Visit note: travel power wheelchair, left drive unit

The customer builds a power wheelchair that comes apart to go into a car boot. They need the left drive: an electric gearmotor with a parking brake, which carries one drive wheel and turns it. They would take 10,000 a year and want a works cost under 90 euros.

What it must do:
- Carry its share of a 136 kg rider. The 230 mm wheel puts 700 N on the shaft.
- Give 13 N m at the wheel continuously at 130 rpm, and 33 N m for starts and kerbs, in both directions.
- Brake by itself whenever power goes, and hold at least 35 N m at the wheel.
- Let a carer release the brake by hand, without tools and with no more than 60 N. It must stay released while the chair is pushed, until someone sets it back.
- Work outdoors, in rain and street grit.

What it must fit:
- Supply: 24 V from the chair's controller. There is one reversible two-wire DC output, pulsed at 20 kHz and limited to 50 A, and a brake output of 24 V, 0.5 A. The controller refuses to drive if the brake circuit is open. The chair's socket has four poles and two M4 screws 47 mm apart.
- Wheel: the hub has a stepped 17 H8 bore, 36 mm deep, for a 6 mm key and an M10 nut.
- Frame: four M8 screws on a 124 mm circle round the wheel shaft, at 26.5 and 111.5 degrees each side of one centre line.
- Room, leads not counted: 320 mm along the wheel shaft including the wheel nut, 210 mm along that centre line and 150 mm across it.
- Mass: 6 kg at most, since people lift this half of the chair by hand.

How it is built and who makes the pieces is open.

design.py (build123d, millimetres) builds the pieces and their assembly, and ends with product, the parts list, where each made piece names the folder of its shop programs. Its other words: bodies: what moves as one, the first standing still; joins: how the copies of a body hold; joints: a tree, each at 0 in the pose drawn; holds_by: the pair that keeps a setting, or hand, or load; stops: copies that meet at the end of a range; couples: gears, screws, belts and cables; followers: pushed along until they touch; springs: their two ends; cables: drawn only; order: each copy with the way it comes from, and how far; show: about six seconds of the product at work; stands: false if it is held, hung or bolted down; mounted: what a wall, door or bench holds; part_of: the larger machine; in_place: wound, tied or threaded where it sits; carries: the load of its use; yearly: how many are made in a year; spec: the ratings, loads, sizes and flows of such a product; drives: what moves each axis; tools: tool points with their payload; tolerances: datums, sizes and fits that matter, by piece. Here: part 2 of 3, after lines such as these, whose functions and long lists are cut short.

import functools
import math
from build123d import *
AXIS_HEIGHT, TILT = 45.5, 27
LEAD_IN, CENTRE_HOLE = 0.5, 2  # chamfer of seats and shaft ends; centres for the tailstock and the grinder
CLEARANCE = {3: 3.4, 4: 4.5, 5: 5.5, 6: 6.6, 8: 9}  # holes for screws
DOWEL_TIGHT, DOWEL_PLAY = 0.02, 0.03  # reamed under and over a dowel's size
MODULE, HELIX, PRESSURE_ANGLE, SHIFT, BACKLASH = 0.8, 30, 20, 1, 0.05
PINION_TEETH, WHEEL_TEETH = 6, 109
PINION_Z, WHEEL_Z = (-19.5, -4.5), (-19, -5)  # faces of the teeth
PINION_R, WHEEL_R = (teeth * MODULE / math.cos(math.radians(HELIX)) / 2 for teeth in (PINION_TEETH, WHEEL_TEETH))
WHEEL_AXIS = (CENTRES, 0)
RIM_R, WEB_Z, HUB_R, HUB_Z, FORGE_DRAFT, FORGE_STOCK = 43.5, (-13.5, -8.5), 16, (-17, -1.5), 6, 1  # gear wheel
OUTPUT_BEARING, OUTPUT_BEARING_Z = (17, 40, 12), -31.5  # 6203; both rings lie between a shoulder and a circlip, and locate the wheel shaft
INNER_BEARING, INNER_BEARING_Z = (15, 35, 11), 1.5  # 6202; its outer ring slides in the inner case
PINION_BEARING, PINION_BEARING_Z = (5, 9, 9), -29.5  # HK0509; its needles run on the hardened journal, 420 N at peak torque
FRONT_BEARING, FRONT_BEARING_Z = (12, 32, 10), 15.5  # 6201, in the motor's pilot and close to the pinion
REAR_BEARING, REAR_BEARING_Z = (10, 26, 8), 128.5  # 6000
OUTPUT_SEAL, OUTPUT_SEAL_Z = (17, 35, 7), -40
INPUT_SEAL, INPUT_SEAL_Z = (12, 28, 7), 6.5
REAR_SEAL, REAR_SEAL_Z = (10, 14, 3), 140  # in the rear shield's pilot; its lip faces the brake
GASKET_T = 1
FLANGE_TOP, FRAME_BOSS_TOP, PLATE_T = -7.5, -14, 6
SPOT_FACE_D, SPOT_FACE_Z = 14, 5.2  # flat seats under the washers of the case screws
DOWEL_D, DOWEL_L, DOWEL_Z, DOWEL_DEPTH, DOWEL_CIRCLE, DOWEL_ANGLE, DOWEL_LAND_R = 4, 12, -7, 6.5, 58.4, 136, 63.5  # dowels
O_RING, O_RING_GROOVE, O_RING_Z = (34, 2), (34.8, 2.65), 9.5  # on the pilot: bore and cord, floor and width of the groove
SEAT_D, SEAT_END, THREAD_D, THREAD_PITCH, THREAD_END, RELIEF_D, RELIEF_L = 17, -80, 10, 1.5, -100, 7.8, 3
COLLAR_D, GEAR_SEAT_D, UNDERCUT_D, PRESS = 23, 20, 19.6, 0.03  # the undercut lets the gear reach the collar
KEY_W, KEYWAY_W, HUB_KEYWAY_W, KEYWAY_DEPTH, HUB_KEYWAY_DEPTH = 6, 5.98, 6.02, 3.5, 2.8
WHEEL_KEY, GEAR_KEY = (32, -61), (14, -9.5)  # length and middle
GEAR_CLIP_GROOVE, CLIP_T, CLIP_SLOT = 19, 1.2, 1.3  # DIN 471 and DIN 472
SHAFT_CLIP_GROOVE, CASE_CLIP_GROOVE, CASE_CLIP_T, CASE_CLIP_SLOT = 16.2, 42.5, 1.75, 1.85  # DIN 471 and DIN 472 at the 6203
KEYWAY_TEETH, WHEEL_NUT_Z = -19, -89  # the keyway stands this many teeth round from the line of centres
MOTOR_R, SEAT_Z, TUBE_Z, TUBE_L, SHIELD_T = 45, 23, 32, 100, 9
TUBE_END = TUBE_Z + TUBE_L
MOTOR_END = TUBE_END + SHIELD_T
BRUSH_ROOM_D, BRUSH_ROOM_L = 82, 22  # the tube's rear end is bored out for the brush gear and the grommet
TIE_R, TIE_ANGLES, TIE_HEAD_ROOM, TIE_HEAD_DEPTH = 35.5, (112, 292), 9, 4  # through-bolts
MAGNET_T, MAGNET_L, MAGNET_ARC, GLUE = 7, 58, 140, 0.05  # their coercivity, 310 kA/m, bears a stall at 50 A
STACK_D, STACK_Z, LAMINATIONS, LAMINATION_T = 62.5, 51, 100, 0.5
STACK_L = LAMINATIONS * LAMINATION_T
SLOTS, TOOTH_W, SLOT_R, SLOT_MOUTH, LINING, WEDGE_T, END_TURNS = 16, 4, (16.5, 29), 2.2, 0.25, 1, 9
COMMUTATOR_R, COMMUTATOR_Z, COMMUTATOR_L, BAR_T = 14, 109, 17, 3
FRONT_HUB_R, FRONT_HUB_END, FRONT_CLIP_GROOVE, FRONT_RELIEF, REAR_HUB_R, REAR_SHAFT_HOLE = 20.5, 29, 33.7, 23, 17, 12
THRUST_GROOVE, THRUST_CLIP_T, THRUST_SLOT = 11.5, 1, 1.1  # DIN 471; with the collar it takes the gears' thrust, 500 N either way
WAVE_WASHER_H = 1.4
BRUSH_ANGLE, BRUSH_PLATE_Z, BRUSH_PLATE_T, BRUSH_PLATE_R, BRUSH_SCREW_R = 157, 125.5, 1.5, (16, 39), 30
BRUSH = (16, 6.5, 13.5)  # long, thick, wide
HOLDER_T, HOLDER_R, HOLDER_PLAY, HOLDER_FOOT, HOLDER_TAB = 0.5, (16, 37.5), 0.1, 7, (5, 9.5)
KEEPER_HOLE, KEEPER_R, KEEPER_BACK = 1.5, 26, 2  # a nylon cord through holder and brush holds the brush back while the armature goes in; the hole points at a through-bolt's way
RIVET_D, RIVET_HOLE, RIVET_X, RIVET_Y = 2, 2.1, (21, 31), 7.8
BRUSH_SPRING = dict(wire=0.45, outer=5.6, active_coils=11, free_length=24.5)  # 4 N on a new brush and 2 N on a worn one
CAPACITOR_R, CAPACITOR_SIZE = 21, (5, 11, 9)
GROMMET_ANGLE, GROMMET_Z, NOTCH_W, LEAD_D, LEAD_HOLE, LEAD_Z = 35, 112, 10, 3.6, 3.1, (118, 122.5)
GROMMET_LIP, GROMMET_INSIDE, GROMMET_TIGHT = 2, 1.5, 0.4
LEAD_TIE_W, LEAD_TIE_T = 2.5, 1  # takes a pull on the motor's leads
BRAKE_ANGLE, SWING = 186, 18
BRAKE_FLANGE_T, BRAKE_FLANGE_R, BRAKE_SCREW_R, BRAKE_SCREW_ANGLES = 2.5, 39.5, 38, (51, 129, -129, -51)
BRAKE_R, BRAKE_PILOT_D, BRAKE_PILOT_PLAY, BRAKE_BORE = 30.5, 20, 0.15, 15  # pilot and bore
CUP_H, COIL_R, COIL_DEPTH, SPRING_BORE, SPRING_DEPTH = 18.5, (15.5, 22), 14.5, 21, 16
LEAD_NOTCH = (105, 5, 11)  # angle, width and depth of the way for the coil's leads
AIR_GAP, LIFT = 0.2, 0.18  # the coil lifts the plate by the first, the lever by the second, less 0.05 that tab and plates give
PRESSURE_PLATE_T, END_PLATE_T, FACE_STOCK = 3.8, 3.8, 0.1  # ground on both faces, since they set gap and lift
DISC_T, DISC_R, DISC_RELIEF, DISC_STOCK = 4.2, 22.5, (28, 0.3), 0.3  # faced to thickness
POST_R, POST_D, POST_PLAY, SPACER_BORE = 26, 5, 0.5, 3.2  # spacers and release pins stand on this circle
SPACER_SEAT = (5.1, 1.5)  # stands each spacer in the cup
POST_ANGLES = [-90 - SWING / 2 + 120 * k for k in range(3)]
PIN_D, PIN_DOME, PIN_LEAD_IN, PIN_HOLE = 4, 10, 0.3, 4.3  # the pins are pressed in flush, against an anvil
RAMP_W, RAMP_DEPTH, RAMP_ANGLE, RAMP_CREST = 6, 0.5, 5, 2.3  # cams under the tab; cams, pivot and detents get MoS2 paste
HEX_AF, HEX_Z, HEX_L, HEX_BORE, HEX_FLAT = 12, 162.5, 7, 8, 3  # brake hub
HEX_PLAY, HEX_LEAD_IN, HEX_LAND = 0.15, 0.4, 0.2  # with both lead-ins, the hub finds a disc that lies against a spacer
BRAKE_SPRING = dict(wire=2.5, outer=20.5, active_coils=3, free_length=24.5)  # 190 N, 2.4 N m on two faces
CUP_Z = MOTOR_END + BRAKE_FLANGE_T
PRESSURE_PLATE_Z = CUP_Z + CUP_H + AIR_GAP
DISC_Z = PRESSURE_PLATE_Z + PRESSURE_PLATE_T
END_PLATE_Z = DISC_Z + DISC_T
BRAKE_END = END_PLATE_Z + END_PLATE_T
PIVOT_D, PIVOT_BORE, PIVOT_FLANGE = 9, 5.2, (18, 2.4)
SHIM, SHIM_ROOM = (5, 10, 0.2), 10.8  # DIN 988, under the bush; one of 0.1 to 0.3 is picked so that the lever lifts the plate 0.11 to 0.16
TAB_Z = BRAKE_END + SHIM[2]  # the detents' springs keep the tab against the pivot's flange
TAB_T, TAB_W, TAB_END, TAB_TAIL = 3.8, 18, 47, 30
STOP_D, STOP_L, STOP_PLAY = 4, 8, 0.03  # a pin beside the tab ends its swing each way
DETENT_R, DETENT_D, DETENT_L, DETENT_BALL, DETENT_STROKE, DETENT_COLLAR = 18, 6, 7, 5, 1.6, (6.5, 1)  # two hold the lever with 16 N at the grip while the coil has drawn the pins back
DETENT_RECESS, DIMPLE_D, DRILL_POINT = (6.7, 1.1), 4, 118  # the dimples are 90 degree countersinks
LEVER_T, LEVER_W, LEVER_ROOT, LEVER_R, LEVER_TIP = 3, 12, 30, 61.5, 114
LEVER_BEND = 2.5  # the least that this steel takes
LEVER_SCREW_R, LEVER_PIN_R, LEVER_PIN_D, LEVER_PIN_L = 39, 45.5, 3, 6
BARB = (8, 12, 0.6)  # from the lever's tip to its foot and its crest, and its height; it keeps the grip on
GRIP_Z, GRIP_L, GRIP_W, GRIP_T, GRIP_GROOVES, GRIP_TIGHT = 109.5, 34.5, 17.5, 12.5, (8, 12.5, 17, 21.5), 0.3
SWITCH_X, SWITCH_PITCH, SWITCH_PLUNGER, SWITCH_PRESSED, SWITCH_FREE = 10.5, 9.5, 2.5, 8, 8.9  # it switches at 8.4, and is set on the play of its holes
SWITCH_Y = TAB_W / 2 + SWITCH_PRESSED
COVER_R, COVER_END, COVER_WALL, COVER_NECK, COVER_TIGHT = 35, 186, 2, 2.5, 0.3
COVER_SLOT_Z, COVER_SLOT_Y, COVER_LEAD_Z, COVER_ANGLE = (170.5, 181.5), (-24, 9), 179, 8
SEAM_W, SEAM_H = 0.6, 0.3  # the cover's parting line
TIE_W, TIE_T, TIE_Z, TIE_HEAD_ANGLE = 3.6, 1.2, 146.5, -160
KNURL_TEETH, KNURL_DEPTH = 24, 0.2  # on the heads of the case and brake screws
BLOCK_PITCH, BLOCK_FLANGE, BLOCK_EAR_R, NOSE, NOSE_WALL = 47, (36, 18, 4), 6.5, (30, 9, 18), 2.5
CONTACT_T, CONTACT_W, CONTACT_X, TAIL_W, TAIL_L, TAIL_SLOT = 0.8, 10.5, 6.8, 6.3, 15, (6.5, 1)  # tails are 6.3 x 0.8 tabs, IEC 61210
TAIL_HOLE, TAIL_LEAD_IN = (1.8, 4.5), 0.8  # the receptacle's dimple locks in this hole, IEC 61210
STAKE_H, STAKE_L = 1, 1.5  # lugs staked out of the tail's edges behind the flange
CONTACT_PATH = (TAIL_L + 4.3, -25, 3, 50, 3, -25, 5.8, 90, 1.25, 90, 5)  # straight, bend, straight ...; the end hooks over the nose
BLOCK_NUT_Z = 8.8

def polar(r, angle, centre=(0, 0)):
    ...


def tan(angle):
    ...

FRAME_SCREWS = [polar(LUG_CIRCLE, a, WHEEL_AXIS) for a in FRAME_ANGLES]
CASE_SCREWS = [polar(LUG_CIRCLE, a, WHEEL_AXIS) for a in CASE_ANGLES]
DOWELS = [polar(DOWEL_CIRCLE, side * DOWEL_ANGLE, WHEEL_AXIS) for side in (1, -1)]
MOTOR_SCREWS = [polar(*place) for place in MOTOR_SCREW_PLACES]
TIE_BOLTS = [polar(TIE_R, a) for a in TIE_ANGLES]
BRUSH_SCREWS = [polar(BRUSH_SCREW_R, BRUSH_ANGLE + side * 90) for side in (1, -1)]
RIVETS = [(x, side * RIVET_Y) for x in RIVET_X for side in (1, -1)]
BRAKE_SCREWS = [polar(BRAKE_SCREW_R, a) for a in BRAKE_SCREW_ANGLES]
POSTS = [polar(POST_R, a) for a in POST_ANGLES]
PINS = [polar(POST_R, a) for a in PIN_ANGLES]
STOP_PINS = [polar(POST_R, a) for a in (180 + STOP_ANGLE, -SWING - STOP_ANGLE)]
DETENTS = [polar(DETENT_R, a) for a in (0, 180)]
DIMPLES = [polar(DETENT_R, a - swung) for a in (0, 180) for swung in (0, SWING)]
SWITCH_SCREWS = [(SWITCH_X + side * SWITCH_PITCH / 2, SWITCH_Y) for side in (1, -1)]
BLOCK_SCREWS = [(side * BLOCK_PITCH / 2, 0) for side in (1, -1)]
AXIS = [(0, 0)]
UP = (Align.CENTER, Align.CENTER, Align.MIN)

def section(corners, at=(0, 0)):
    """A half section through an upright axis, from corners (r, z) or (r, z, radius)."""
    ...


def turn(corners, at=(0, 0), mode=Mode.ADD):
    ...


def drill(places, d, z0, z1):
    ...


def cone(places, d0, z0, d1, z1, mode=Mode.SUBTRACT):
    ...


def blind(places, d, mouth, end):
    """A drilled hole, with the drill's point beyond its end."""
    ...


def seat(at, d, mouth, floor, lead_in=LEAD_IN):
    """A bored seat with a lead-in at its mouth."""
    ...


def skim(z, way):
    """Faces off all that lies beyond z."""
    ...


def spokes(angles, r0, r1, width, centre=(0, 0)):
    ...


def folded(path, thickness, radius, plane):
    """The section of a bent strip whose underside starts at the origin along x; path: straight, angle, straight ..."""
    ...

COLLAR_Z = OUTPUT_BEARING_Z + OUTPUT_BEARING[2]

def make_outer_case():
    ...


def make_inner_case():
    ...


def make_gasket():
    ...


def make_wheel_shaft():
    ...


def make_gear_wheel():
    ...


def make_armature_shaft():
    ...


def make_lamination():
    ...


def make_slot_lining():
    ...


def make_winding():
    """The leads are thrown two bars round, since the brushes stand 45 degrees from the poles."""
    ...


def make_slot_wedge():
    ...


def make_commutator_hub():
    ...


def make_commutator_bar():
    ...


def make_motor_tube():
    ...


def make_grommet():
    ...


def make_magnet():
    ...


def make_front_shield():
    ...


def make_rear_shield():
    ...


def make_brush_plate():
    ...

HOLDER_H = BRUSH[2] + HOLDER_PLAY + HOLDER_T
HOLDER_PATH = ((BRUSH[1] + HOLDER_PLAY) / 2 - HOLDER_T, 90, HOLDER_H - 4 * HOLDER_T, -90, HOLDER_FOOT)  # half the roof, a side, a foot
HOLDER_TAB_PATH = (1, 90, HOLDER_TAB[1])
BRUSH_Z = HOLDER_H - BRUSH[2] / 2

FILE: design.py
BRUSH_SPRING_L = HOLDER_R[1] + HOLDER_TAB_PATH[0] + HOLDER_T - COMMUTATOR_R - BRUSH[0]


def make_brush_holder():
    """The roof lies on z = 0, the feet at the top; x runs outward from the commutator."""
    with BuildPart() as holder:
        extrude(folded(HOLDER_PATH, HOLDER_T, HOLDER_T, Plane.YZ.offset(HOLDER_R[0])), HOLDER_R[1] - HOLDER_R[0], dir=(1, 0, 0))
        mirror(about=Plane.XZ)
        extrude(folded(HOLDER_TAB_PATH, HOLDER_T, HOLDER_T, Plane.XZ.shift_origin((HOLDER_R[1], 0, 0))), HOLDER_TAB[0] / 2, both=True)  # the spring bears on this tab
        drill(RIVETS, RIVET_HOLE, HOLDER_H - HOLDER_T, HOLDER_H)
        with Locations(Location((KEEPER_R, 0, BRUSH_Z), (90, 0, 0))):
            Cylinder(KEEPER_HOLE / 2, 2 * BRUSH[1], mode=Mode.SUBTRACT)
    return holder.part


def make_brush():
    with BuildPart() as brush:
        with Locations((COMMUTATOR_R + BRUSH[0], 0, 0)):
            Box(BRUSH[0] + 1, *BRUSH[1:], align=(Align.MAX, Align.CENTER, Align.CENTER))
        chamfer(brush.edges().filter_by(Axis.X), 0.5)
        Cylinder(COMMUTATOR_R, 2 * BRUSH[2], mode=Mode.SUBTRACT)
        with Locations(Location((KEEPER_R - KEEPER_BACK, 0, 0), (90, 0, 0))):
            Cylinder(KEEPER_HOLE / 2, 2 * BRUSH[1], mode=Mode.SUBTRACT)
    return brush.part


def coil_spring(spring, length):
    with BuildPart() as coils:
        Cylinder(spring["outer"] / 2, length, align=UP)
        drill(AXIS, spring["outer"] - 2 * spring["wire"], 0, length)
    return coils.part


def make_brush_spring():
    return coil_spring(BRUSH_SPRING, BRUSH_SPRING_L)


def make_capacitor():
    with BuildPart() as capacitor:
        Box(*CAPACITOR_SIZE, align=UP)
        fillet(capacitor.edges().filter_by(Axis.Z), 0.8)
    return capacitor.part


# ---- Brake

def countersink_d(d):
    return 2.24 * d  # ISO 10642


def countersink(places, d, z, way):
    cone(places, countersink_d(d), z, d, z + way * (countersink_d(d) - d) / 2)


def make_brake_flange():
    with BuildPart() as flange:
        with BuildSketch() as outline:
            Circle(BRAKE_FLANGE_R)
            with Locations(*BRAKE_SCREWS):
                Circle(5)
            add(spokes([a - BRAKE_ANGLE for a in TIE_ANGLES], TIE_R - 5.5, MOTOR_R + 5, 11), mode=Mode.SUBTRACT)  # clear of the through-bolts
            fillet(outline.vertices().filter_by(lambda v: abs(math.hypot(v.X, v.Y) - BRAKE_FLANGE_R) < 0.01 and abs(v.Y) > 1), 1.5)
        extrude(amount=BRAKE_FLANGE_T)
        drill(AXIS, BRAKE_PILOT_D, 0, BRAKE_FLANGE_T)
        drill(BRAKE_SCREWS, CLEARANCE[4], 0, BRAKE_FLANGE_T)
        drill(POSTS, CLEARANCE[3], 0, BRAKE_FLANGE_T)
        countersink(POSTS, 3, 0, 1)
    return flange.part


def make_magnet_cup():
    angle, width, depth = LEAD_NOTCH
    with BuildPart() as cup:
        turn([(BRAKE_BORE / 2, 0), (BRAKE_R - LEAD_IN, 0), (BRAKE_R, LEAD_IN), (BRAKE_R, CUP_H - LEAD_IN), (BRAKE_R - LEAD_IN, CUP_H), (COIL_R[1], CUP_H), (COIL_R[1], CUP_H - COIL_DEPTH),
              (COIL_R[0], CUP_H - COIL_DEPTH), (COIL_R[0], CUP_H), (BRAKE_BORE / 2, CUP_H)])
        seat(AXIS[0], SPRING_BORE, CUP_H, CUP_H - SPRING_DEPTH)
        drill(POSTS, 3, 0, CUP_H)  # M3 from both ends
        drill(POSTS, SPACER_SEAT[0], CUP_H - SPACER_SEAT[1], CUP_H)
        extrude(Pos(0, 0, CUP_H) * spokes([angle], COIL_R[0] + 1, BRAKE_R + width, width), depth, dir=(0, 0, -1), mode=Mode.SUBTRACT)
    return cup.part


def make_brake_coil():
    with BuildPart() as coil:
        turn([(COIL_R[0] + 0.1, 0, 0.8), (COIL_R[1] - 0.1, 0, 0.8), (COIL_R[1] - 0.1, COIL_DEPTH - 0.5), (COIL_R[0] + 0.1, COIL_DEPTH - 0.5)])
    return coil.part


BRAKE_SPRING_L = SPRING_DEPTH + AIR_GAP


def make_brake_spring():
    return coil_spring(BRAKE_SPRING, BRAKE_SPRING_L)


def make_pressure_plate():
    with BuildPart() as plate:
        with BuildSketch():
            Circle(BRAKE_R)
            add(spokes(POST_ANGLES, POST_R - (POST_D + POST_PLAY) / 2, BRAKE_R + POST_D, POST_D + POST_PLAY), mode=Mode.SUBTRACT)  # clear of the spacers; the release pins guide it
        extrude(amount=PRESSURE_PLATE_T)
        drill(AXIS, BRAKE_BORE, 0, PRESSURE_PLATE_T)
        drill(PINS, PIN_D - PRESS, 0, PRESSURE_PLATE_T)
    return plate.part


PIN_L = TAB_Z + LIFT - PRESSURE_PLATE_Z


def make_release_pin():
    rise = PIN_DOME - math.sqrt(PIN_DOME**2 - PIN_D**2 / 4)
    with BuildPart() as pin:
        with BuildSketch(Plane.XZ):
            with BuildLine():
                Polyline((0, PIN_L), (0, 0), (PIN_D / 2 - PIN_LEAD_IN, 0), (PIN_D / 2, PIN_LEAD_IN), (PIN_D / 2, PIN_L - rise))
                RadiusArc((PIN_D / 2, PIN_L - rise), (0, PIN_L), -PIN_DOME)
            make_face()
        revolve(axis=Axis.Z)
    return pin.part


def disc_moulding():
    top = DISC_T + DISC_STOCK
    with BuildPart() as disc:
        cone(AXIS, 2 * DISC_R, 0, 2 * DISC_R - 0.3, top, Mode.ADD)
        with BuildSketch():
            RegularPolygon(HEX_AF / 2 + HEX_PLAY, 6, major_radius=False)
        extrude(amount=top, taper=-1, mode=Mode.SUBTRACT)
        with BuildSketch():
            RegularPolygon(HEX_AF / 2 + HEX_PLAY + HEX_LEAD_IN + DISC_RELIEF[1], 6, major_radius=False)
        extrude(amount=1, taper=45, mode=Mode.SUBTRACT)  # lead-in for the hub
        for face, floor in ((0, DISC_RELIEF[1]), (top, DISC_T - DISC_RELIEF[1])):
            cone(AXIS, DISC_RELIEF[0], face, DISC_RELIEF[0] - 1, floor)  # only the outer ring rubs
    return disc.part


def make_friction_disc():
    with BuildPart() as disc:
        add(disc_moulding())
        skim(DISC_T, 1)
    return disc.part


def hub_outlines():
    with BuildSketch() as hexagon:
        RegularPolygon(HEX_AF / 2, 6, major_radius=False)
        fillet(hexagon.vertices(), 0.8)
    with BuildSketch() as bore:
        Circle(HEX_BORE / 2)
        with Locations((HEX_FLAT, 0)):
            Rectangle(HEX_BORE, HEX_BORE, align=(Align.MIN, Align.CENTER), mode=Mode.SUBTRACT)
    return hexagon.sketch, bore.sketch


def make_brake_hub():
    hexagon, bore = hub_outlines()
    with BuildPart() as hub:
        extrude(hexagon, HEX_L - HEX_LEAD_IN)
        for rise in (0, HEX_LEAD_IN):
            with BuildSketch(Plane.XY.offset(HEX_L - HEX_LEAD_IN + rise)):
                add(hexagon)
                offset(amount=-HEX_LAND - rise)
        loft(ruled=True)  # lead-in for the disc
        extrude(bore, HEX_L, mode=Mode.SUBTRACT)
    return hub.part


def make_end_plate():
    with BuildPart() as plate:
        Cylinder(BRAKE_R, END_PLATE_T, align=UP)
        drill(AXIS, 5, 0, END_PLATE_T)  # M5
        drill(SWITCH_SCREWS, 2, 0, END_PLATE_T)  # M2
        drill(PINS, PIN_HOLE, 0, END_PLATE_T)
        drill(STOP_PINS, STOP_D - DOWEL_TIGHT, 0, END_PLATE_T)
        cone(DIMPLES, DIMPLE_D, END_PLATE_T, 0, END_PLATE_T - DIMPLE_D / 2)  # brake on, and released
        drill(POSTS, CLEARANCE[3], 0, END_PLATE_T)
        countersink(POSTS, 3, END_PLATE_T, -1)
    return plate.part


SPACER_L = END_PLATE_Z - CUP_Z - CUP_H + SPACER_SEAT[1]


def make_spacer():
    with BuildPart() as spacer:
        Cylinder(POST_D / 2, SPACER_L, align=UP)
        drill(AXIS, SPACER_BORE, 0, SPACER_L)
    return spacer.part


PIVOT_OUTLINE = [(PIVOT_D / 2 - 0.35, 0), (PIVOT_D / 2 - 0.05, 0.3), (PIVOT_D / 2 - 0.05, TAB_T), (PIVOT_FLANGE[0] / 2, TAB_T), (PIVOT_FLANGE[0] / 2, TAB_T + PIVOT_FLANGE[1])]
PIVOT_L = PIVOT_OUTLINE[-1][1]


def make_pivot_bush():
    with BuildPart() as bush:
        turn([(0, 0), *PIVOT_OUTLINE, (0, PIVOT_L)])
        drill(AXIS, PIVOT_BORE, 0, PIVOT_L)
    return bush.part


def tab_outline():
    with BuildSketch() as outline:
        with Locations(((TAB_END - TAB_TAIL) / 2, 0)):
            RectangleRounded(TAB_END + TAB_TAIL, TAB_W, 2)
        add(spokes([0], LEVER_PIN_R - LEVER_PIN_D / 2 - 0.1, TAB_END + 5, LEVER_PIN_D + 0.2), mode=Mode.SUBTRACT)  # clocks the lever
    return outline.sketch


RAMP_X, RAMP_RUN = PINS[0][0], RAMP_DEPTH / tan(RAMP_ANGLE)
RAMP_Y = (-(TAB_W + RAMP_W) / 2 - 1, RAMP_CREST - RAMP_W / 2 - RAMP_RUN, RAMP_CREST - RAMP_W / 2)  # centres of the groove's round ends: outside the tab, at the ramp's foot, at its crest


def ramp():
    """A groove from the tab's edge whose floor rises to the face; the pin's dome stands free in it while the brake is on, through 0.3 of wear."""
    with BuildPart() as cam:
        for z, end in ((RAMP_DEPTH, RAMP_Y[1]), (0, RAMP_Y[2])):
            with BuildSketch(Plane.XY.offset(z)):
                with Locations((RAMP_X, (RAMP_Y[0] + end) / 2)):
                    SlotCenterToCenter(end - RAMP_Y[0], RAMP_W, rotation=90)
        loft(ruled=True)
    return cam.part


def make_release_tab():
    cam = ramp()
    with BuildPart() as tab:
        extrude(tab_outline(), TAB_T)
        drill(AXIS, PIVOT_D, 0, TAB_T)
        cone(AXIS, SHIM_ROOM, 0, PIVOT_D, (SHIM_ROOM - PIVOT_D) / 2)
        with PolarLocations(0, len(PINS)):
            add(cam, mode=Mode.SUBTRACT)
        drill([(LEVER_SCREW_R, 0)], CLEARANCE[4], 0, TAB_T)
        drill(DETENTS, DETENT_D, 0, TAB_T)
        blind(DETENTS, DETENT_RECESS[0], 0, DETENT_RECESS[1])
    return tab.part


LEVER_Z = TAB_Z + TAB_T
LEVER_PATH = (LEVER_R - LEVER_BEND - LEVER_ROOT, -90, LEVER_Z - LEVER_BEND - LEVER_TIP)


def make_lever():
    foot, crest, high = BARB
    with BuildPart() as lever:
        extrude(folded(LEVER_PATH, LEVER_T, LEVER_BEND, Plane.XZ.shift_origin((LEVER_ROOT, 0, 0))), LEVER_W / 2, both=True)
        with BuildSketch(Plane.YZ.shift_origin((0, 0, LEVER_TIP - LEVER_Z)).offset(LEVER_R)):
            Polygon((LEVER_W / 2, foot), (LEVER_W / 2 + high, crest), (-LEVER_W / 2 - high, crest), (-LEVER_W / 2, foot), align=None)
        extrude(amount=LEVER_T)
        drill([(LEVER_SCREW_R, 0)], 4, 0, LEVER_T)  # M4
        drill([(LEVER_PIN_R, 0)], LEVER_PIN_D, 0, LEVER_T)
    return lever.part


def make_grip():
    """z runs from the nose to the mouth, x across the lever's thickness."""
    rows = [(0, 6, 6), (0.9, 3.4, 3.4), (2.8, 1.3, 1.3), (5.5, 0.2, 0.2)]  # z, and how much thinner and narrower than the full section
    for z in GRIP_GROOVES:
        rows += [(z - 1.1, 0, 0), (z, 1.8, 1.8), (z + 1.1, 0, 0)]
    rows += [(25.5, 0.3, 0.2), (30.5, 6, 1.6), (GRIP_L, 6.2, 1.8)]
    with BuildPart() as grip:
        for z, thinner, narrower in rows:
            with BuildSketch(Plane.XY.offset(z)):
                RectangleRounded(GRIP_T - thinner, GRIP_W - narrower, 1.2)
        loft(ruled=True)
        with Locations((0, 0, LEVER_TIP - GRIP_Z)):
            Box(LEVER_T - GRIP_TIGHT, LEVER_W - GRIP_TIGHT, GRIP_L, align=UP, mode=Mode.SUBTRACT)
    return grip.part


COVER_L = COVER_END - CUP_Z
COVER_ROOM = [(0, 0), (BRAKE_R - COVER_TIGHT, 0), (BRAKE_R - COVER_TIGHT, 5.5), (COVER_R - COVER_WALL, 9), (COVER_R - COVER_WALL, COVER_L - COVER_WALL, 2.5), (0, COVER_L - COVER_WALL)]


def cover_room():
    with BuildPart() as room:
        turn(COVER_ROOM)
    return room.part


def make_brake_cover():
    neck = BRAKE_R + COVER_NECK
    with BuildPart() as cover:
        turn([(0, 0), (neck, 0), (neck, 5, 2), (COVER_R - 0.3, 8, 4), (COVER_R + 0.3, COVER_L, 4.5), (0, COVER_L)])
        with BuildSketch(Plane.YZ):
            add(Plane.XZ.to_local_coords(section([(0, 8), (COVER_R - 0.4 + SEAM_H, 8), (COVER_R + 0.3 + SEAM_H, COVER_L + SEAM_H, 4.5 + SEAM_H), (0, COVER_L + SEAM_H)])))
            mirror(about=Plane.YZ)
        extrude(amount=SEAM_W / 2, both=True)
        add(cover_room(), mode=Mode.SUBTRACT)
        with Locations((0, COVER_SLOT_Y[0], COVER_SLOT_Z[0] - CUP_Z)):
            Box(2 * COVER_R, COVER_SLOT_Y[1] - COVER_SLOT_Y[0], COVER_SLOT_Z[1] - COVER_SLOT_Z[0], align=Align.MIN, mode=Mode.SUBTRACT)  # the lever swings here
        with Locations(Location((-COVER_R, 0, COVER_LEAD_Z - CUP_Z), (0, 90, 0))):
            Cylinder(2.5, 10, mode=Mode.SUBTRACT)  # for the brake's leads
    return cover.part


# ---- Contact block

def make_contact_block():
    (length, width, thick), (nose_l, nose_w, nose_h) = BLOCK_FLANGE, NOSE
    with BuildPart() as block:
        with BuildSketch() as flange:
            RectangleRounded(length, width, 1.5)
            SlotCenterToCenter(BLOCK_PITCH, 2 * BLOCK_EAR_R)
        extrude(amount=-thick, taper=1)
        with BuildSketch() as nose:
            Rectangle(nose_l, nose_w + 2.4)
            with GridLocations(2 * CONTACT_X, nose_w + 4, 2, 2):
                Rectangle(CONTACT_W + 0.3, 4, mode=Mode.SUBTRACT)  # a lane for each contact
        extrude(amount=nose_h, taper=0.5)
        with BuildSketch(Plane.XY.offset(nose_h)):
            with GridLocations(2 * CONTACT_X, 1, 2, 1):
                Rectangle(CONTACT_W + 0.7, nose_w - 2 * NOSE_WALL - 0.3)
        extrude(amount=-nose_h - 1, taper=0.5, mode=Mode.SUBTRACT)
        with GridLocations(2 * CONTACT_X, nose_w + TAIL_SLOT[1], 2, 2):
            Box(*TAIL_SLOT, thick, align=(Align.CENTER, Align.CENTER, Align.MAX), mode=Mode.SUBTRACT)  # the tails pass here
        drill(BLOCK_SCREWS, 4.2, -thick, 0)
        countersink(BLOCK_SCREWS, 4, -thick, 1)
    return block.part


TAIL_FREE = TAIL_L - BLOCK_FLANGE[2]


def contact_blank():
    """As it goes into the block, with a plain tail."""
    with BuildPart() as contact:
        extrude(folded(CONTACT_PATH, CONTACT_T, CONTACT_T, Plane.XZ), CONTACT_W / 2, both=True)
        with Locations(*[(0, side * (TAIL_W / 2 + 2), 0) for side in (1, -1)]):
            Box(2 * TAIL_L, 4, 4, mode=Mode.SUBTRACT)
        chamfer(contact.edges().filter_by(Axis.Z).group_by(Axis.X)[0], TAIL_LEAD_IN)
        drill([(TAIL_HOLE[1], 0)], TAIL_HOLE[0], 0, CONTACT_T)
    return contact.part


def make_contact():
    edge, foot = TAIL_W / 2, TAIL_FREE - STAKE_L
    with BuildPart() as contact:
        add(contact_blank())
        for corners, mode in (([(foot, edge), (TAIL_FREE, edge), (TAIL_FREE, edge + STAKE_H)], Mode.ADD),  # the lug, and the notch that its metal comes from
                              ([(foot, edge), (foot - STAKE_L, edge), (foot - STAKE_L, edge - STAKE_H)], Mode.SUBTRACT)):
            with BuildSketch():
                Polygon(*corners, align=None)
                mirror(about=Plane.XZ)
            extrude(amount=CONTACT_T, dir=(0, 0, 1), mode=mode)
    return contact.part


# ---- Bought parts

def socket(size, top, depth):
    with BuildSketch(Plane.XY.offset(top)) as hexagon:
        RegularPolygon(size / 2, 6, major_radius=False)
    extrude(hexagon.sketch, -depth, mode=Mode.SUBTRACT)


def shank(d, length):
    return [(0, -length), (0.4 * d, -length), (d / 2, 0.1 * d - length)]


def cap_screw(d, length, knurled=False):
    head, key = {4: (7, 3), 5: (8.5, 4), 6: (10, 5), 8: (13, 6)}[d]  # ISO 4762
    with BuildPart() as screw:
        turn([*shank(d, length), (d / 2, 0), (head / 2, 0), (head / 2, d, 0.1 * d), (0, d)])
        socket(key, d, 0.55 * d)
        if knurled:
            with BuildSketch(Plane.XY.offset(0.1 * d)):
                with PolarLocations(head / 2, KNURL_TEETH):
                    RegularPolygon(KNURL_DEPTH, 4)
            extrude(amount=0.7 * d, mode=Mode.SUBTRACT)
    return screw.part


def button_screw(d, length):
    head, high, key = {5: (9.5, 2.75, 3), 8: (14, 4.4, 5)}[d]  # ISO 7380
    with BuildPart() as screw:
        with BuildSketch(Plane.XZ):
            with BuildLine():
                Polyline((0.22 * head, high), (0, high), *shank(d, length), (d / 2, 0), (head / 2, 0), (head / 2, 0.15 * high))
                RadiusArc((head / 2, 0.15 * high), (0.22 * head, high), -0.55 * head)
            make_face()
        revolve(axis=Axis.Z)
        socket(key, high, 0.6 * high)
    return screw.part


def countersunk_screw(d, length):
    with BuildPart() as screw:  # ISO 10642
        turn([*shank(d, length), (d / 2, -0.62 * d), (1.12 * d, 0), (0, 0)])
        socket({3: 2, 4: 2.5}[d], 0, 0.45 * d)
    return screw.part


def pan_screw(d, length):
    head, high = {2: (4, 1.6), 3: (5.6, 2.4)}[d]  # ISO 7045
    with BuildPart() as screw:
        turn([*shank(d, length), (d / 2, 0), (head / 2, 0), (head / 2, high, 0.55 * high), (0, high)])
        with Locations(*[Location((0, 0, high), (0, 0, a)) for a in (0, 90)]):
            Box(0.5 * head, 0.12 * head, 1.1 * high, mode=Mode.SUBTRACT)
    return screw.part


def ring(bore, outside, width, edge=0):
    with BuildPart() as part:
        Cylinder(outside / 2, width, align=UP)
        if edge:
            chamfer(part.edges().filter_by(GeomType.CIRCLE), edge)
        if bore:
            drill(AXIS, bore, 0, width)
    return part.part


def spring_washer(d):
    outside, thick, wide = SPRING_WASHERS[d]
    with BuildPart() as washer:
        add(ring(outside - 2 * wide, outside, thick))
        with Locations(Location((outside / 2, 0, thick / 2), (30, 0, 0))):
            Box(outside / 2, 0.12 * wide + 0.1, 4 * thick, mode=Mode.SUBTRACT)
    return washer.part


SPRING_WASHERS = {4: (7.6, 0.9, 1.5), 5: (9.2, 1.2, 1.8), 6: (11.8, 1.6, 2.5)}  # DIN 127 B: outside, thickness, width


def hexagon_nut(d, across, high, collar):
    with BuildPart() as nut:
        with BuildSketch():
            RegularPolygon(across / 2, 6, major_radius=False)
        extrude(amount=high)
        turn([(0, 0), (across / 2, 0), (0.6 * across, 0.08 * across), (0.6 * across, high - 0.08 * across), (across / 2, high), (0, high)], mode=Mode.INTERSECT)
        turn([(0, high), (0.47 * across, high), (0.47 * across, high + collar, 0.4 * collar), (0, high + collar)])  # holds the nylon ring
        drill(AXIS, d, 0, high + collar)
    return nut.part


def inner_ring(bore, outside, width):
    return ring(bore, bore + 0.32 * (outside - bore), width)


def outer_ring(bore, outside, width):
    """With the balls and both seals."""
    r0, r1, race = (bore + 0.32 * (outside - bore)) / 2 + 0.3, outside / 2, (outside - 0.25 * (outside - bore)) / 2
    with BuildPart() as part:
        turn([(r0, 0.3), (race, 0.3), (race, 0), (r1 - 0.3, 0), (r1, 0.3), (r1, width - 0.3), (r1 - 0.3, width), (race, width), (race, width - 0.3), (r0, width - 0.3)])
    return part.part


NEEDLE_D, NEEDLES, NEEDLE_WALL = 1.5, 10, 0.5


def make_needle_cup():
    bore, outside, width = PINION_BEARING
    with BuildPart() as cup:
        Cylinder(outside / 2, width, align=UP)
        fillet(cup.edges().filter_by(GeomType.CIRCLE), 0.8 * NEEDLE_WALL)
        drill(AXIS, outside - 2 * NEEDLE_WALL, NEEDLE_WALL, width - NEEDLE_WALL)
        drill(AXIS, bore + 0.4 * NEEDLE_D, 0, width)  # the lips keep the cage in
    return cup.part


def make_needles():
    middle, room = (PINION_BEARING[0] + NEEDLE_D) / 2, PINION_BEARING[2] - 2 * NEEDLE_WALL
    with BuildPart() as needles:
        with Locations((0, 0, PINION_BEARING[2] / 2)):
            Cylinder(middle + 0.25 * NEEDLE_D, room - 0.2)  # the cage
            Cylinder(middle - 0.2 * NEEDLE_D, room, mode=Mode.SUBTRACT)
            with PolarLocations(middle, NEEDLES):
                Cylinder(NEEDLE_D / 2 - 0.01, room - 1.2)
    return needles.part

def make_o_ring():
    """Stretched onto the groove's floor; the bore squeezes it by a fifth."""
    with BuildPart() as o_ring:
        Torus((O_RING_GROOVE[0] + O_RING[1]) / 2, O_RING[1] / 2)
    return o_ring.part


def shaft_seal(bore, outside, width):
    """The air side lies on z = 0."""
    r, room = bore / 2, (outside - bore) / 2
    case = [(0.93, 0), (1, 0.1), (1, 0.9), (0.93, 1), (0.76, 1), (0.72, 0.95), (0.72, 0.28)]
    lip = [(0.3, 0.28), (0.25, 0.42), (0.4, 0.6), (0.4, 0.75), (0.3, 0.95), (0.23, 0.95), (0, 0.72), (0.205, 0.28), (0.22, 0)]
    with BuildPart() as seal:
        turn([(r + a * room, b * width) for a, b in case] + [(r + a * width, b * width) for a, b in lip])
    return seal.part


def parallel_key(length):
    with BuildPart() as key:
        with BuildSketch():
            SlotOverall(length, KEY_W)
        extrude(amount=KEY_W)
        chamfer(key.edges().group_by(Axis.Z)[0] + key.edges().group_by(Axis.Z)[-1], 0.3)
    return key.part


def circlip(groove, width, lug, gap, thickness=CLIP_T):
    """width and lug count outward from the groove's floor on a shaft, and inward (negative) in a bore."""
    r = groove / 2
    eyes = [(side * (gap / 2 + abs(lug) / 2), -math.sqrt((r + lug / 2) ** 2 - (gap / 2 + abs(lug) / 2) ** 2)) for side in (1, -1)]
    with BuildPart() as clip:
        with BuildSketch():
            Circle(max(r, r + width))
            Circle(min(r, r + width), mode=Mode.SUBTRACT)
            with Locations(*eyes):
                Circle(abs(lug) / 2 - 0.1)
                Circle(abs(lug) / 5, mode=Mode.SUBTRACT)
            Rectangle(gap, groove, align=(Align.CENTER, Align.MAX), mode=Mode.SUBTRACT)
        extrude(amount=thickness)
    return clip.part


def make_wave_washer():
    wave = (WAVE_WASHER_H - 0.3) / 2
    rims = [Edge.make_spline([(*polar(r, a), wave + wave * math.cos(math.radians(3 * a))) for a in range(0, 360, 10)], periodic=True) for r in (10.7, 12.8)]
    with BuildPart() as washer:
        extrude(Face.make_surface_from_curves(*rims), amount=0.3, dir=(0, 0, 1))
    return washer.part


def make_rivet():
    """As set: the flange lies on the brush plate, the rolled end on the holder's foot."""
    grip, r, wall = HOLDER_T + BRUSH_PLATE_T, RIVET_D / 2, 0.3
    with BuildPart() as rivet:
        turn([(r - wall, wall, wall), (1.5 * r, wall), (1.5 * r, 0), (r, 0), (r, -grip), (1.4 * r, -grip), (1.4 * r, -grip - 0.5, wall), (r - wall, -grip - 0.5, wall)])
    return rivet.part


def make_cable_tie():
    r = BRAKE_R + COVER_NECK
    with BuildPart() as tie:
        add(ring(2 * r, 2 * (r + TIE_T), TIE_W))
        with Locations((r + 2.4, 0, TIE_W / 2)):
            Box(4.6, 6.4, 5.6)
        with Locations((r + 4.7, 0, TIE_W / 2)):
            Box(2, 2.4, TIE_W, mode=Mode.SUBTRACT)
    return tie.part


def harness_tie(d):
    with BuildPart() as tie:
        add(ring(d, d + 2 * LEAD_TIE_T, LEAD_TIE_W))
        with Locations((d / 2 + 2, 0, LEAD_TIE_W / 2)):
            Box(3, 4.2, 4.2)
        with Locations((d / 2 + 3, 0, LEAD_TIE_W / 2)):
            Box(4, 2.4, LEAD_TIE_W + 0.2, mode=Mode.SUBTRACT)  # the cut end and its pawl
    return tie.part


def make_lead_tie():
    """Drawn tight round both leads, which run along z."""
    pitch = LEAD_Z[1] - LEAD_Z[0]
    with BuildPart() as tie:
        with BuildSketch():
            SlotCenterToCenter(pitch, LEAD_D + 2 * LEAD_TIE_T)
            SlotCenterToCenter(pitch, LEAD_D, mode=Mode.SUBTRACT)
        extrude(amount=-LEAD_TIE_W)
        with Locations((0, LEAD_D / 2 + 2, 0)):
            Box(4.5, 3.5, 4.5, align=(Align.CENTER, Align.CENTER, Align.MAX))
    return tie.part


BALL_Z = DETENT_BALL / math.sqrt(2) - DIMPLE_D / 2  # its centre over the end plate
DETENT_Z = TAB_Z + DETENT_RECESS[1] - DETENT_COLLAR[1]
BALL_IN = DETENT_STROKE - (DETENT_Z - BRAKE_END - BALL_Z + DETENT_BALL / 2)


def make_detent_body():
    collar, high = DETENT_COLLAR
    with BuildPart() as body:
        turn([(0, 0), (collar / 2, 0), (collar / 2, high), (DETENT_D / 2, high), (DETENT_D / 2, DETENT_L, 0.5), (0, DETENT_L)])
        drill(AXIS, DETENT_BALL + 0.1, 0, DETENT_BALL + 0.2)
    return body.part


def make_detent_ball():
    with BuildPart() as ball:
        Sphere(DETENT_BALL / 2)
    return ball.part


SWITCH_T, SWITCH_TERMINALS, SWITCH_WASHER = 6.4, {"COM": -8, "NO": 0.8, "NC": 8}, (2.2, 5, 0.3)


def make_switch_case():
    """The origin lies between the screws; the plunger points to +y."""
    with BuildPart() as case:
        with Locations((0, 2.2, 0)):
            Box(19.8, 10.2, SWITCH_T, align=UP)
        chamfer(case.edges().filter_by(Axis.Z), 0.4)
        drill([(side * SWITCH_PITCH / 2, 0) for side in (1, -1)], 2.35, 0, SWITCH_T)
        with Locations(Location((-SWITCH_PLUNGER, 6.3, SWITCH_T / 2), (90, 0, 0))):
            Cylinder(1.05, 2.4, mode=Mode.SUBTRACT)
    return case.part


def make_switch_plunger():
    with BuildPart() as plunger:
        with Locations(Location((-SWITCH_PLUNGER, SWITCH_FREE, SWITCH_T / 2), (90, 0, 0))):
            Cylinder(1, 2.8, align=UP)
        fillet(plunger.edges().group_by(Axis.Y)[-1], 0.4)
    return plunger.part


def make_switch_terminals():
    with BuildPart() as terminals:
        with Locations(*[(x, -6.1, SWITCH_T / 2) for x in SWITCH_TERMINALS.values()]):
            Box(0.5, 6.4, 3.2)
            with Locations(Location((0, -1, 0), (0, 90, 0))):
                Cylinder(0.8, 2, mode=Mode.SUBTRACT)
    return terminals.part


def sleeve(rows):
    """A soft boot through rows (z, width, height)."""
    with BuildPart() as boot:
        for z, width, height in rows:
            with BuildSketch(Plane.XY.offset(z)):
                RectangleRounded(width, height, 0.42 * min(width, height))
        loft(ruled=True)
    return boot.part


TERMINAL_L, HARNESS_D = 25, 10
HOUSING, HOUSING_L = (20, 14), (15, 22)  # four-way connector: section, and length of the motor's half and the block's half
WAYS = [(2.2, 0), (-2.2, 0), (0, -3.6), (0, 3.6)]
MOTOR_BOOT = [(7, 23, 17), (9, 25, 19), (15, 25, 19), (19, 20, 16), (22, 13, 13)]
BLOCK_BOOT = [(7, 23, 17), (11, 26, 20), (24, 30, 23), (31, 28, 22), (36, 18, 16), (39, 13, 13)]


def make_terminal():
    with BuildPart() as terminal:
        add(sleeve([(0, 10, 5.5), (12, 10, 5.5), (15, 7.5, 6), (20, 7, 6), (TERMINAL_L, 5.4, 5.2)]))
        Box(TAIL_W, CONTACT_T, TAIL_FREE, align=UP, mode=Mode.SUBTRACT)
        Box(TAIL_W + 2 * STAKE_H + 0.2, CONTACT_T + 0.2, 2 * STAKE_L, align=UP, mode=Mode.SUBTRACT)  # the sleeve reaches on over the lugs
    return terminal.part


def housing(width, height, length, corner=1.2):
    """Half of an in-line connector, from its mating face at z = 0."""
    with BuildPart() as body:
        with BuildSketch():
            RectangleRounded(width, height, corner)
        extrude(amount=length)
    return body.part


def four_way(length):
    with BuildPart() as body:
        add(housing(*HOUSING, length))
        drill(WAYS, LEAD_D + 0.1, 0, length)
    return body.part


def make_harness_socket():
    with BuildPart() as body:
        add(four_way(HOUSING_L[0]))
        with Locations((0, HOUSING[1] / 2 + 1, -4)):
            Box(8, 2, 10, align=UP)  # latch
    return body.part


def make_harness_plug():
    return four_way(HOUSING_L[1])


def boot(rows, length):
    with BuildPart() as part:
        add(sleeve(rows))
        add(housing(*HOUSING, length), mode=Mode.SUBTRACT)
        drill(AXIS, HARNESS_D + 0.5, length, rows[-1][0])
    return part.part


def make_brake_socket():
    with BuildPart() as body:
        add(housing(13, 11, 18, 2.8))
        with Locations((0, 0, 18)):
            add(housing(11, 9, 8))
        with Locations(*[(side * 6, 0, 19) for side in (1, -1)]):
            Box(3, 5, 3, align=UP)  # panel lugs
        with Locations((0, 6, 3)):
            Box(3, 1, 15, align=UP)  # key
        with Locations((5, -5, 0)):
            Box(3, 2, 18, align=UP)  # rib
    return body.part


def make_brake_plug():
    return housing(10, 8, 13, 2)


# ---- Places

def at(place=(0, 0), z=0, angle=0, flip=False):
    return Location((*place, z), (180 * flip, 0, angle))


UNIT = Location(Plane((0, 0, AXIS_HEIGHT), (0, *polar(1, TILT)), (1, 0, 0)))
OUTPUT = UNIT * at(WHEEL_AXIS, 0, KEYWAY_TEETH * 360 / WHEEL_TEETH)
ROTOR = UNIT * at(angle=-math.degrees((WHEEL_Z[0] - PINION_Z[0]) * tan(HELIX) / PINION_R))  # a tooth of the pinion stands in a gap of the wheel
BRAKE = UNIT * at(angle=BRAKE_ANGLE)
COVER = BRAKE * at(angle=COVER_ANGLE)
BRUSH_GEAR = [UNIT * at(z=BRUSH_PLATE_Z - HOLDER_H, angle=BRUSH_ANGLE + a) for a in (0, 180)]
CAPACITOR = UNIT * at(angle=BRUSH_ANGLE + 90) * at((CAPACITOR_R, 0), BRUSH_PLATE_Z, flip=True)
SWITCH = BRAKE * at((SWITCH_X, SWITCH_Y), BRAKE_END, 180)
LEAD_TIE = UNIT * at(angle=GROMMET_ANGLE) * Location(Plane((BRUSH_ROOM_D / 2 - GROMMET_INSIDE - 0.4, 0, sum(LEAD_Z) / 2), (0, 0, 1), (1, 0, 0)))
BLOCK = Location(Plane((186.9, -32.8, 74.5), (0.75, 0.14, -0.65), (-0.254, -0.842, -0.474)))
CONTACTS = [BLOCK * at(angle=a) * Location(Plane((x, NOSE[1] / 2 + CONTACT_T, -TAIL_L), (0, 0, 1), (0, -1, 0))) for a in (0, 180) for x in (-CONTACT_X, CONTACT_X)]
TERMINALS = [place * Location(Plane((TAIL_FREE, 0, CONTACT_T / 2), (0, 1, 0), (-1, 0, 0))) for place in CONTACTS]
CONNECTOR = Location(Plane((176.5, 85, 91.5), (-0.74, -0.67, 0), (-0.67, 0.74, -0.03)))
BRAKE_PLUG = Location(Plane((170.5, 26, 80), (-0.196, 0.5, 0.831), (0.96, 0.26, 0.07)))
SLEEVE_TIE = Location(Plane((138, 112, 89.5), (0.16, 0.99, 0), (0.99, -0.16, 0.03)))
FRAME_SCREW_Z = (23, 22, 18, 20.5)  # they stand loose until the chair's frame plate is under them
FRAME_SPRING_WASHER_Z, FRAME_WASHER_Z = (20.7, 19.5, 15.2, 18), (19, 11.5, 12.6, 16)  # these spring washers are drawn flat and closed


def key_place(d, key):
    return OUTPUT * Location((d / 2 - KEYWAY_DEPTH, 0, key[1]), (0, 90, 0))


if __name__ == "__main__":
    lamination, wedge, bar, rivet = make_lamination(), make_slot_wedge(), make_commutator_bar(), make_rivet()
    magnet, holder, brush, brush_spring = make_magnet(), make_brush_holder(), make_brush(), make_brush_spring()
    contact, terminal = make_contact(), make_terminal()
    washer_4, washer_5, washer_6 = (spring_washer(d) for d in SPRING_WASHERS)
    case_screw, brake_screw = cap_screw(6, 14, knurled=True), cap_screw(4, 10, knurled=True)
    assembly = Compound(children=[
        UNIT * make_outer_case(),  # Outer case-1
        UNIT * make_inner_case(),  # Inner case-1
        UNIT * at(z=-GASKET_T) * make_gasket(),  # Gasket-1
        *[UNIT * at(p, DOWEL_Z) * ring(0, DOWEL_D, DOWEL_L, 0.4) for p in DOWELS],  # Dowel
        *[UNIT * at(p, SPOT_FACE_Z) * washer_6 for p in CASE_SCREWS],  # Case washer
        *[UNIT * at(p, SPOT_FACE_Z + SPRING_WASHERS[6][1]) * case_screw for p in CASE_SCREWS],  # Case screw
        *[UNIT * at(p, FLANGE_TOP, flip=True) * washer_5 for p in MOTOR_SCREWS],  # Motor washer
        *[UNIT * at(p, FLANGE_TOP - SPRING_WASHERS[5][1], flip=True) * cap_screw(5, 40) for p in MOTOR_SCREWS],  # Motor screw
        *[UNIT * at(FRAME_SCREWS[k], FRAME_SCREW_Z[k]) * button_screw(8, 30) for k in (0, 1, 3)],  # Frame screw
        UNIT * at(FRAME_SCREWS[2], FRAME_SCREW_Z[2]) * cap_screw(8, 30),  # Frame cap screw-1
        *[UNIT * at(p, z) * ring(8.1, 14.8, 2, 0.2) for p, z in zip(FRAME_SCREWS, FRAME_SPRING_WASHER_Z)],  # Frame spring washer
        *[UNIT * at(p, z) * ring(8.4, 16, 1.6) for p, z in zip(FRAME_SCREWS, FRAME_WASHER_Z)],  # Frame washer
        UNIT * at(WHEEL_AXIS, OUTPUT_SEAL_Z) * shaft_seal(*OUTPUT_SEAL),  # Output seal-1
        UNIT * at(z=INPUT_SEAL_Z + INPUT_SEAL[2], flip=True) * shaft_seal(*INPUT_SEAL),  # Input seal-1
        UNIT * at(z=REAR_SEAL_Z) * shaft_seal(*REAR_SEAL),  # Rear seal-1
        UNIT * at(z=O_RING_Z + O_RING_GROOVE[1] / 2) * make_o_ring(),  # O-ring-1
        OUTPUT * make_wheel_shaft(),  # Wheel shaft-1
        OUTPUT * make_gear_wheel(),  # Gear wheel-1
        key_place(GEAR_SEAT_D, GEAR_KEY) * parallel_key(GEAR_KEY[0]),  # Gear key-1
        key_place(SEAT_D, WHEEL_KEY) * parallel_key(WHEEL_KEY[0]),  # Wheel key-1
        OUTPUT * at(z=HUB_Z[1]) * circlip(GEAR_CLIP_GROOVE, 2.6, 4, 3.6),  # Gear circlip-1
        OUTPUT * at(z=OUTPUT_BEARING_Z - THRUST_CLIP_T) * circlip(SHAFT_CLIP_GROOVE, 2.3, 3.8, 3.6, THRUST_CLIP_T),  # Wheel shaft circlip-1
        UNIT * at(WHEEL_AXIS, COLLAR_Z) * circlip(CASE_CLIP_GROOVE, -3.9, -5.8, 9, CASE_CLIP_T),  # Case circlip-1
        OUTPUT * at(z=WHEEL_NUT_Z) * ring(10.5, 28, 2),  # Wheel washer-1
        OUTPUT * at(z=WHEEL_NUT_Z, angle=10, flip=True) * hexagon_nut(THREAD_D, 16, 8.4, 3),  # Wheel nut-1
        OUTPUT * at(z=OUTPUT_BEARING_Z) * inner_ring(*OUTPUT_BEARING),  # Output bearing inner-1
        OUTPUT * at(z=OUTPUT_BEARING_Z) * outer_ring(*OUTPUT_BEARING),  # Output bearing outer-1
        OUTPUT * at(z=INNER_BEARING_Z) * inner_ring(*INNER_BEARING),  # Inboard bearing inner-1
        OUTPUT * at(z=INNER_BEARING_Z) * outer_ring(*INNER_BEARING),  # Inboard bearing outer-1
        UNIT * at(z=PINION_BEARING_Z) * make_needle_cup(),  # Pinion bearing cup-1
        UNIT * at(z=PINION_BEARING_Z) * make_needles(),  # Pinion bearing needles-1
        UNIT * at(z=FRONT_BEARING_Z) * inner_ring(*FRONT_BEARING),  # Front bearing inner-1
        UNIT * at(z=FRONT_BEARING_Z) * outer_ring(*FRONT_BEARING),  # Front bearing outer-1
        UNIT * at(z=REAR_BEARING_Z) * inner_ring(*REAR_BEARING),  # Rear bearing inner-1
        UNIT * at(z=REAR_BEARING_Z) * outer_ring(*REAR_BEARING),  # Rear bearing outer-1
        UNIT * at(z=FRONT_BEARING_Z + FRONT_BEARING[2]) * circlip(FRONT_CLIP_GROOVE, -3.2, -5.4, 6.6),  # Bearing circlip-1
        ROTOR * at(z=FRONT_BEARING_Z - THRUST_CLIP_T) * circlip(THRUST_GROOVE, 1.8, 3.3, 3.3, THRUST_CLIP_T),  # Armature circlip-1
        UNIT * at(z=REAR_BEARING_Z + REAR_BEARING[2]) * make_wave_washer(),  # Wave washer-1
        ROTOR * make_armature_shaft(),  # Armature shaft-1
        *[ROTOR * at(z=STACK_Z + k * LAMINATION_T) * lamination for k in range(LAMINATIONS)],  # Lamination
        ROTOR * at(z=STACK_Z) * make_slot_lining(),  # Slot lining-1
        ROTOR * at(z=STACK_Z) * make_winding(),  # Armature winding-1
        *[ROTOR * at(z=STACK_Z, angle=k * 360 / SLOTS) * wedge for k in range(SLOTS)],  # Slot wedge
        ROTOR * at(z=COMMUTATOR_Z) * make_commutator_hub(),  # Commutator hub-1
        *[ROTOR * at(z=COMMUTATOR_Z, angle=k * 360 / SLOTS) * bar for k in range(SLOTS)],  # Commutator bar
        UNIT * at(z=SEAT_Z) * make_front_shield(),  # Front shield-1
        UNIT * at(z=TUBE_Z, angle=GROMMET_ANGLE) * make_motor_tube(),  # Motor tube-1
        *[UNIT * at(z=STACK_Z + (STACK_L - MAGNET_L) / 2, angle=a + 90 - MAGNET_ARC / 2) * magnet for a in TIE_ANGLES],  # Stator magnet
        UNIT * at(angle=GROMMET_ANGLE) * make_grommet(),  # Grommet-1
        LEAD_TIE * make_lead_tie(),  # Lead tie-1
        UNIT * at(z=TUBE_END) * make_rear_shield(),  # Rear shield-1
        *[UNIT * at(p, MOTOR_END - TIE_HEAD_DEPTH) * cap_screw(5, 110) for p in TIE_BOLTS],  # Through-bolt
        UNIT * at(z=BRUSH_PLATE_Z, angle=BRUSH_ANGLE) * make_brush_plate(),  # Brush plate-1
        *[UNIT * at(p, BRUSH_PLATE_Z, flip=True) * pan_screw(3, 8) for p in BRUSH_SCREWS],  # Brush plate screw with thread lock
        *[place * holder for place in BRUSH_GEAR],  # Brush holder
        *[place * at(p, HOLDER_H + BRUSH_PLATE_T) * rivet for place in BRUSH_GEAR for p in RIVETS],  # Rivet
        *[place * at(z=BRUSH_Z) * brush for place in BRUSH_GEAR],  # Carbon brush
        *[place * Location((COMMUTATOR_R + BRUSH[0], 0, BRUSH_Z), (0, 90, 0)) * brush_spring for place in BRUSH_GEAR],  # Brush spring
        CAPACITOR * make_capacitor(),  # Suppression capacitor-1
        ROTOR * at(z=HEX_Z) * make_brake_hub(),  # Brake hub-1
        ROTOR * at(z=DISC_Z) * make_friction_disc(),  # Friction disc-1
        BRAKE * at(z=MOTOR_END) * make_brake_flange(),  # Brake flange-1
        *[BRAKE * at(p, CUP_Z) * brake_screw for p in BRAKE_SCREWS],  # Brake screw with thread lock
        BRAKE * at(z=CUP_Z) * make_magnet_cup(),  # Magnet cup-1
        *[BRAKE * at(p, MOTOR_END, flip=True) * countersunk_screw(3, 6) for p in POSTS],  # Cup screw with thread lock
        BRAKE * at(z=CUP_Z + CUP_H - COIL_DEPTH) * make_brake_coil(),  # Brake coil-1
        BRAKE * at(z=PRESSURE_PLATE_Z - BRAKE_SPRING_L) * make_brake_spring(),  # Brake spring-1
        BRAKE * at(z=PRESSURE_PLATE_Z) * make_pressure_plate(),  # Pressure plate-1
        *[BRAKE * at(p, PRESSURE_PLATE_Z) * make_release_pin() for p in PINS],  # Release pin
        *[BRAKE * at(p, END_PLATE_Z - SPACER_L) * make_spacer() for p in POSTS],  # Spacer
        BRAKE * at(z=END_PLATE_Z) * make_end_plate(),  # End plate-1
        *[BRAKE * at(p, BRAKE_END) * countersunk_screw(3, 25) for p in POSTS],  # End plate screw with thread lock
        *[BRAKE * at(p, END_PLATE_Z + 0.3) * ring(0, STOP_D, STOP_L, 0.4) for p in STOP_PINS],  # Stop pin
        BRAKE * at(z=TAB_Z) * make_release_tab(),  # Release tab-1
        *[BRAKE * at(p, DETENT_Z) * make_detent_body() for p in DETENTS],  # Detent body
        *[BRAKE * at(p, BRAKE_END + BALL_Z) * make_detent_ball() for p in DETENTS],  # Detent ball
        BRAKE * at(z=BRAKE_END) * ring(*SHIM),  # Pivot shim-1
        BRAKE * at(z=TAB_Z) * make_pivot_bush(),  # Pivot bush-1
        BRAKE * at(z=TAB_Z + PIVOT_L) * button_screw(5, 10),  # Pivot screw with thread lock-1
        BRAKE * at(z=LEVER_Z) * make_lever(),  # Lever-1
        BRAKE * at((LEVER_PIN_R, 0), LEVER_Z + LEVER_T - LEVER_PIN_L) * ring(1.8, LEVER_PIN_D, LEVER_PIN_L, 0.3),  # Lever pin-1
        BRAKE * at((LEVER_SCREW_R, 0), TAB_Z, flip=True) * washer_4,  # Lever washer-1
        BRAKE * at((LEVER_SCREW_R, 0), TAB_Z - SPRING_WASHERS[4][1], flip=True) * cap_screw(4, 8),  # Lever screw with thread lock-1
        BRAKE * at((LEVER_R + LEVER_T / 2, 0), GRIP_Z) * make_grip(),  # Grip-1
        SWITCH * make_switch_case(),  # Switch case-1
        SWITCH * at((0, SWITCH_PRESSED - SWITCH_FREE)) * make_switch_plunger(),  # Switch plunger-1
        SWITCH * make_switch_terminals(),  # Switch terminals-1
        *[BRAKE * at(p, BRAKE_END + SWITCH_T) * ring(*SWITCH_WASHER) for p in SWITCH_SCREWS],  # Switch washer
        *[BRAKE * at(p, BRAKE_END + SWITCH_T + SWITCH_WASHER[2]) * pan_screw(2, 10) for p in SWITCH_SCREWS],  # Switch screw with thread lock
        COVER * at(z=CUP_Z) * make_brake_cover(),  # Brake cover-1
        BRAKE * at(z=TIE_Z - TIE_W / 2, angle=TIE_HEAD_ANGLE) * make_cable_tie(),  # Cable tie-1
        BRAKE_PLUG * make_brake_socket(),  # Brake socket-1
        BRAKE_PLUG * at(flip=True) * make_brake_plug(),  # Brake plug-1
        CONNECTOR * make_harness_socket(),  # Harness socket-1
        CONNECTOR * at(flip=True) * make_harness_plug(),  # Harness plug-1
        CONNECTOR * boot(MOTOR_BOOT, HOUSING_L[0]),  # Socket boot-1
        CONNECTOR * at(flip=True) * boot(BLOCK_BOOT, HOUSING_L[1]),  # Plug boot-1
        SLEEVE_TIE * harness_tie(HARNESS_D),  # Sleeve tie-1
        TERMINALS[1] * at(z=TERMINAL_L + 1.2) * harness_tie(LEAD_D),  # Terminal tie-1
        BLOCK * make_contact_block(),  # Contact block-1
        *[place * contact for place in CONTACTS],  # Contact
        *[place * terminal for place in TERMINALS],  # Sleeved terminal
        *[BLOCK * at(p, -BLOCK_FLANGE[2], flip=True) * countersunk_screw(4, 18) for p in BLOCK_SCREWS],  # Block screw
        *[BLOCK * at(p, BLOCK_NUT_Z - 0.8) * ring(4.3, 9, 0.8) for p in BLOCK_SCREWS],  # Block washer
        *[BLOCK * at(p, BLOCK_NUT_Z) * hexagon_nut(4, 7, 3.2, 1.8) for p in BLOCK_SCREWS],  # Block nut
    ])


# ---- Wiring

def spot(place, x, y, z):
    return (place * Pos(x, y, z)).position


def around(place, r, angle, z):
    return spot(place, *polar(r, angle), z)


def cable(d, finish, points):
    points = [Vector(p) for p in points]
    ways = [(b - p).normalized() + (p - a).normalized() if a != p != b else b - a for a, p, b in zip(points[:1] + points, points, points[1:] + points[-1:])]
    return {"d": d, "finish": finish, "through": [["frame", [round(v, 2) for v in p], [round(v, 3) for v in way.normalized()]] for p, way in zip(points, ways)]}


def core_of(points, up, side):
    """One wire's way inside a sleeve."""
    points = [Vector(p) for p in points]
    ways = [(b - a).normalized() for a, b in zip(points[:1] + points, points[1:] + points[-1:])]
    across = [way.cross(Vector(0, 0, 1)).normalized() for way in ways]
    return [p + a * side + a.cross(way) * up for p, a, way in zip(points, across, ways)]


MOTOR_SLEEVE = [(112, 37, 86), (106, 46, 87), (99, 62, 88), (99, 81, 89), (105, 102, 89), (120, 112.5, 89), SLEEVE_TIE.position, (151, 108, 90), spot(CONNECTOR, 0, 0, MOTOR_BOOT[-1][0]), spot(CONNECTOR, 0, 0, HOUSING_L[0])]
BLOCK_SLEEVE = [spot(CONNECTOR, 0, 0, -HOUSING_L[1]), spot(CONNECTOR, 0, 0, -BLOCK_BOOT[-1][0]), (205.5, 41, 92.5), (203, 23, 93), (199.5, 6, 93.5)]
CORES = [(LEAD_D, "red plastic", 0, 1.9), (LEAD_D, "black plastic", 0, -1.9), (1.8, "blue plastic", -2.7, 0), (1.8, "#e8452c plastic", 2.7, 0)]
MOTOR_TAILS = [
    [spot(BRUSH_GEAR[1], 26, 9, HOLDER_H - HOLDER_T), around(UNIT, 23, 3, 121), around(UNIT, 26, 25, LEAD_Z[0]), around(UNIT, 36, GROMMET_ANGLE, LEAD_Z[0]), around(UNIT, 46, GROMMET_ANGLE, LEAD_Z[0]), (117, 28, 90)],
    [spot(BRUSH_GEAR[0], 26, -9, HOLDER_H - HOLDER_T), around(UNIT, 24, 118, 119), around(UNIT, 27, 85, 114), around(UNIT, 25.5, 54, 119), around(UNIT, 36, GROMMET_ANGLE, LEAD_Z[1]), around(UNIT, 47, GROMMET_ANGLE, LEAD_Z[1]), (120, 28, 92.5)],
    [spot(BRAKE_PLUG, 2, 0, -13), (147, 25, 81), (135, 30, 81), (122, 32, 81.5)],
    [spot(BRAKE_PLUG, -2, 0, -13), (149, 21, 80), (139, 24, 86), (126, 31, 85)]]
BRAKE_EXIT = [[spot(COVER, -COVER_R + 4, y, COVER_LEAD_Z), spot(COVER, -COVER_R - 2, y, COVER_LEAD_Z), (185, 35 + y, 73), (197, 40 + y, 74), (203, 37 + y, 79), spot(BRAKE_PLUG, 2.5 * y, 0, 30), spot(BRAKE_PLUG, 2.5 * y, 0, 26)] for y in (0.9, -0.9)]
COIL_LEADS = [[around(BRAKE, COIL_R[1] - 0.1, LEAD_NOTCH[0] + a, 154), around(BRAKE, 28, LEAD_NOTCH[0] + a, 155), around(BRAKE, 31.4, LEAD_NOTCH[0] + a, 161), around(BRAKE, 31.4, LEAD_NOTCH[0] + 2 * a, 173)] for a in (-2, 2)]
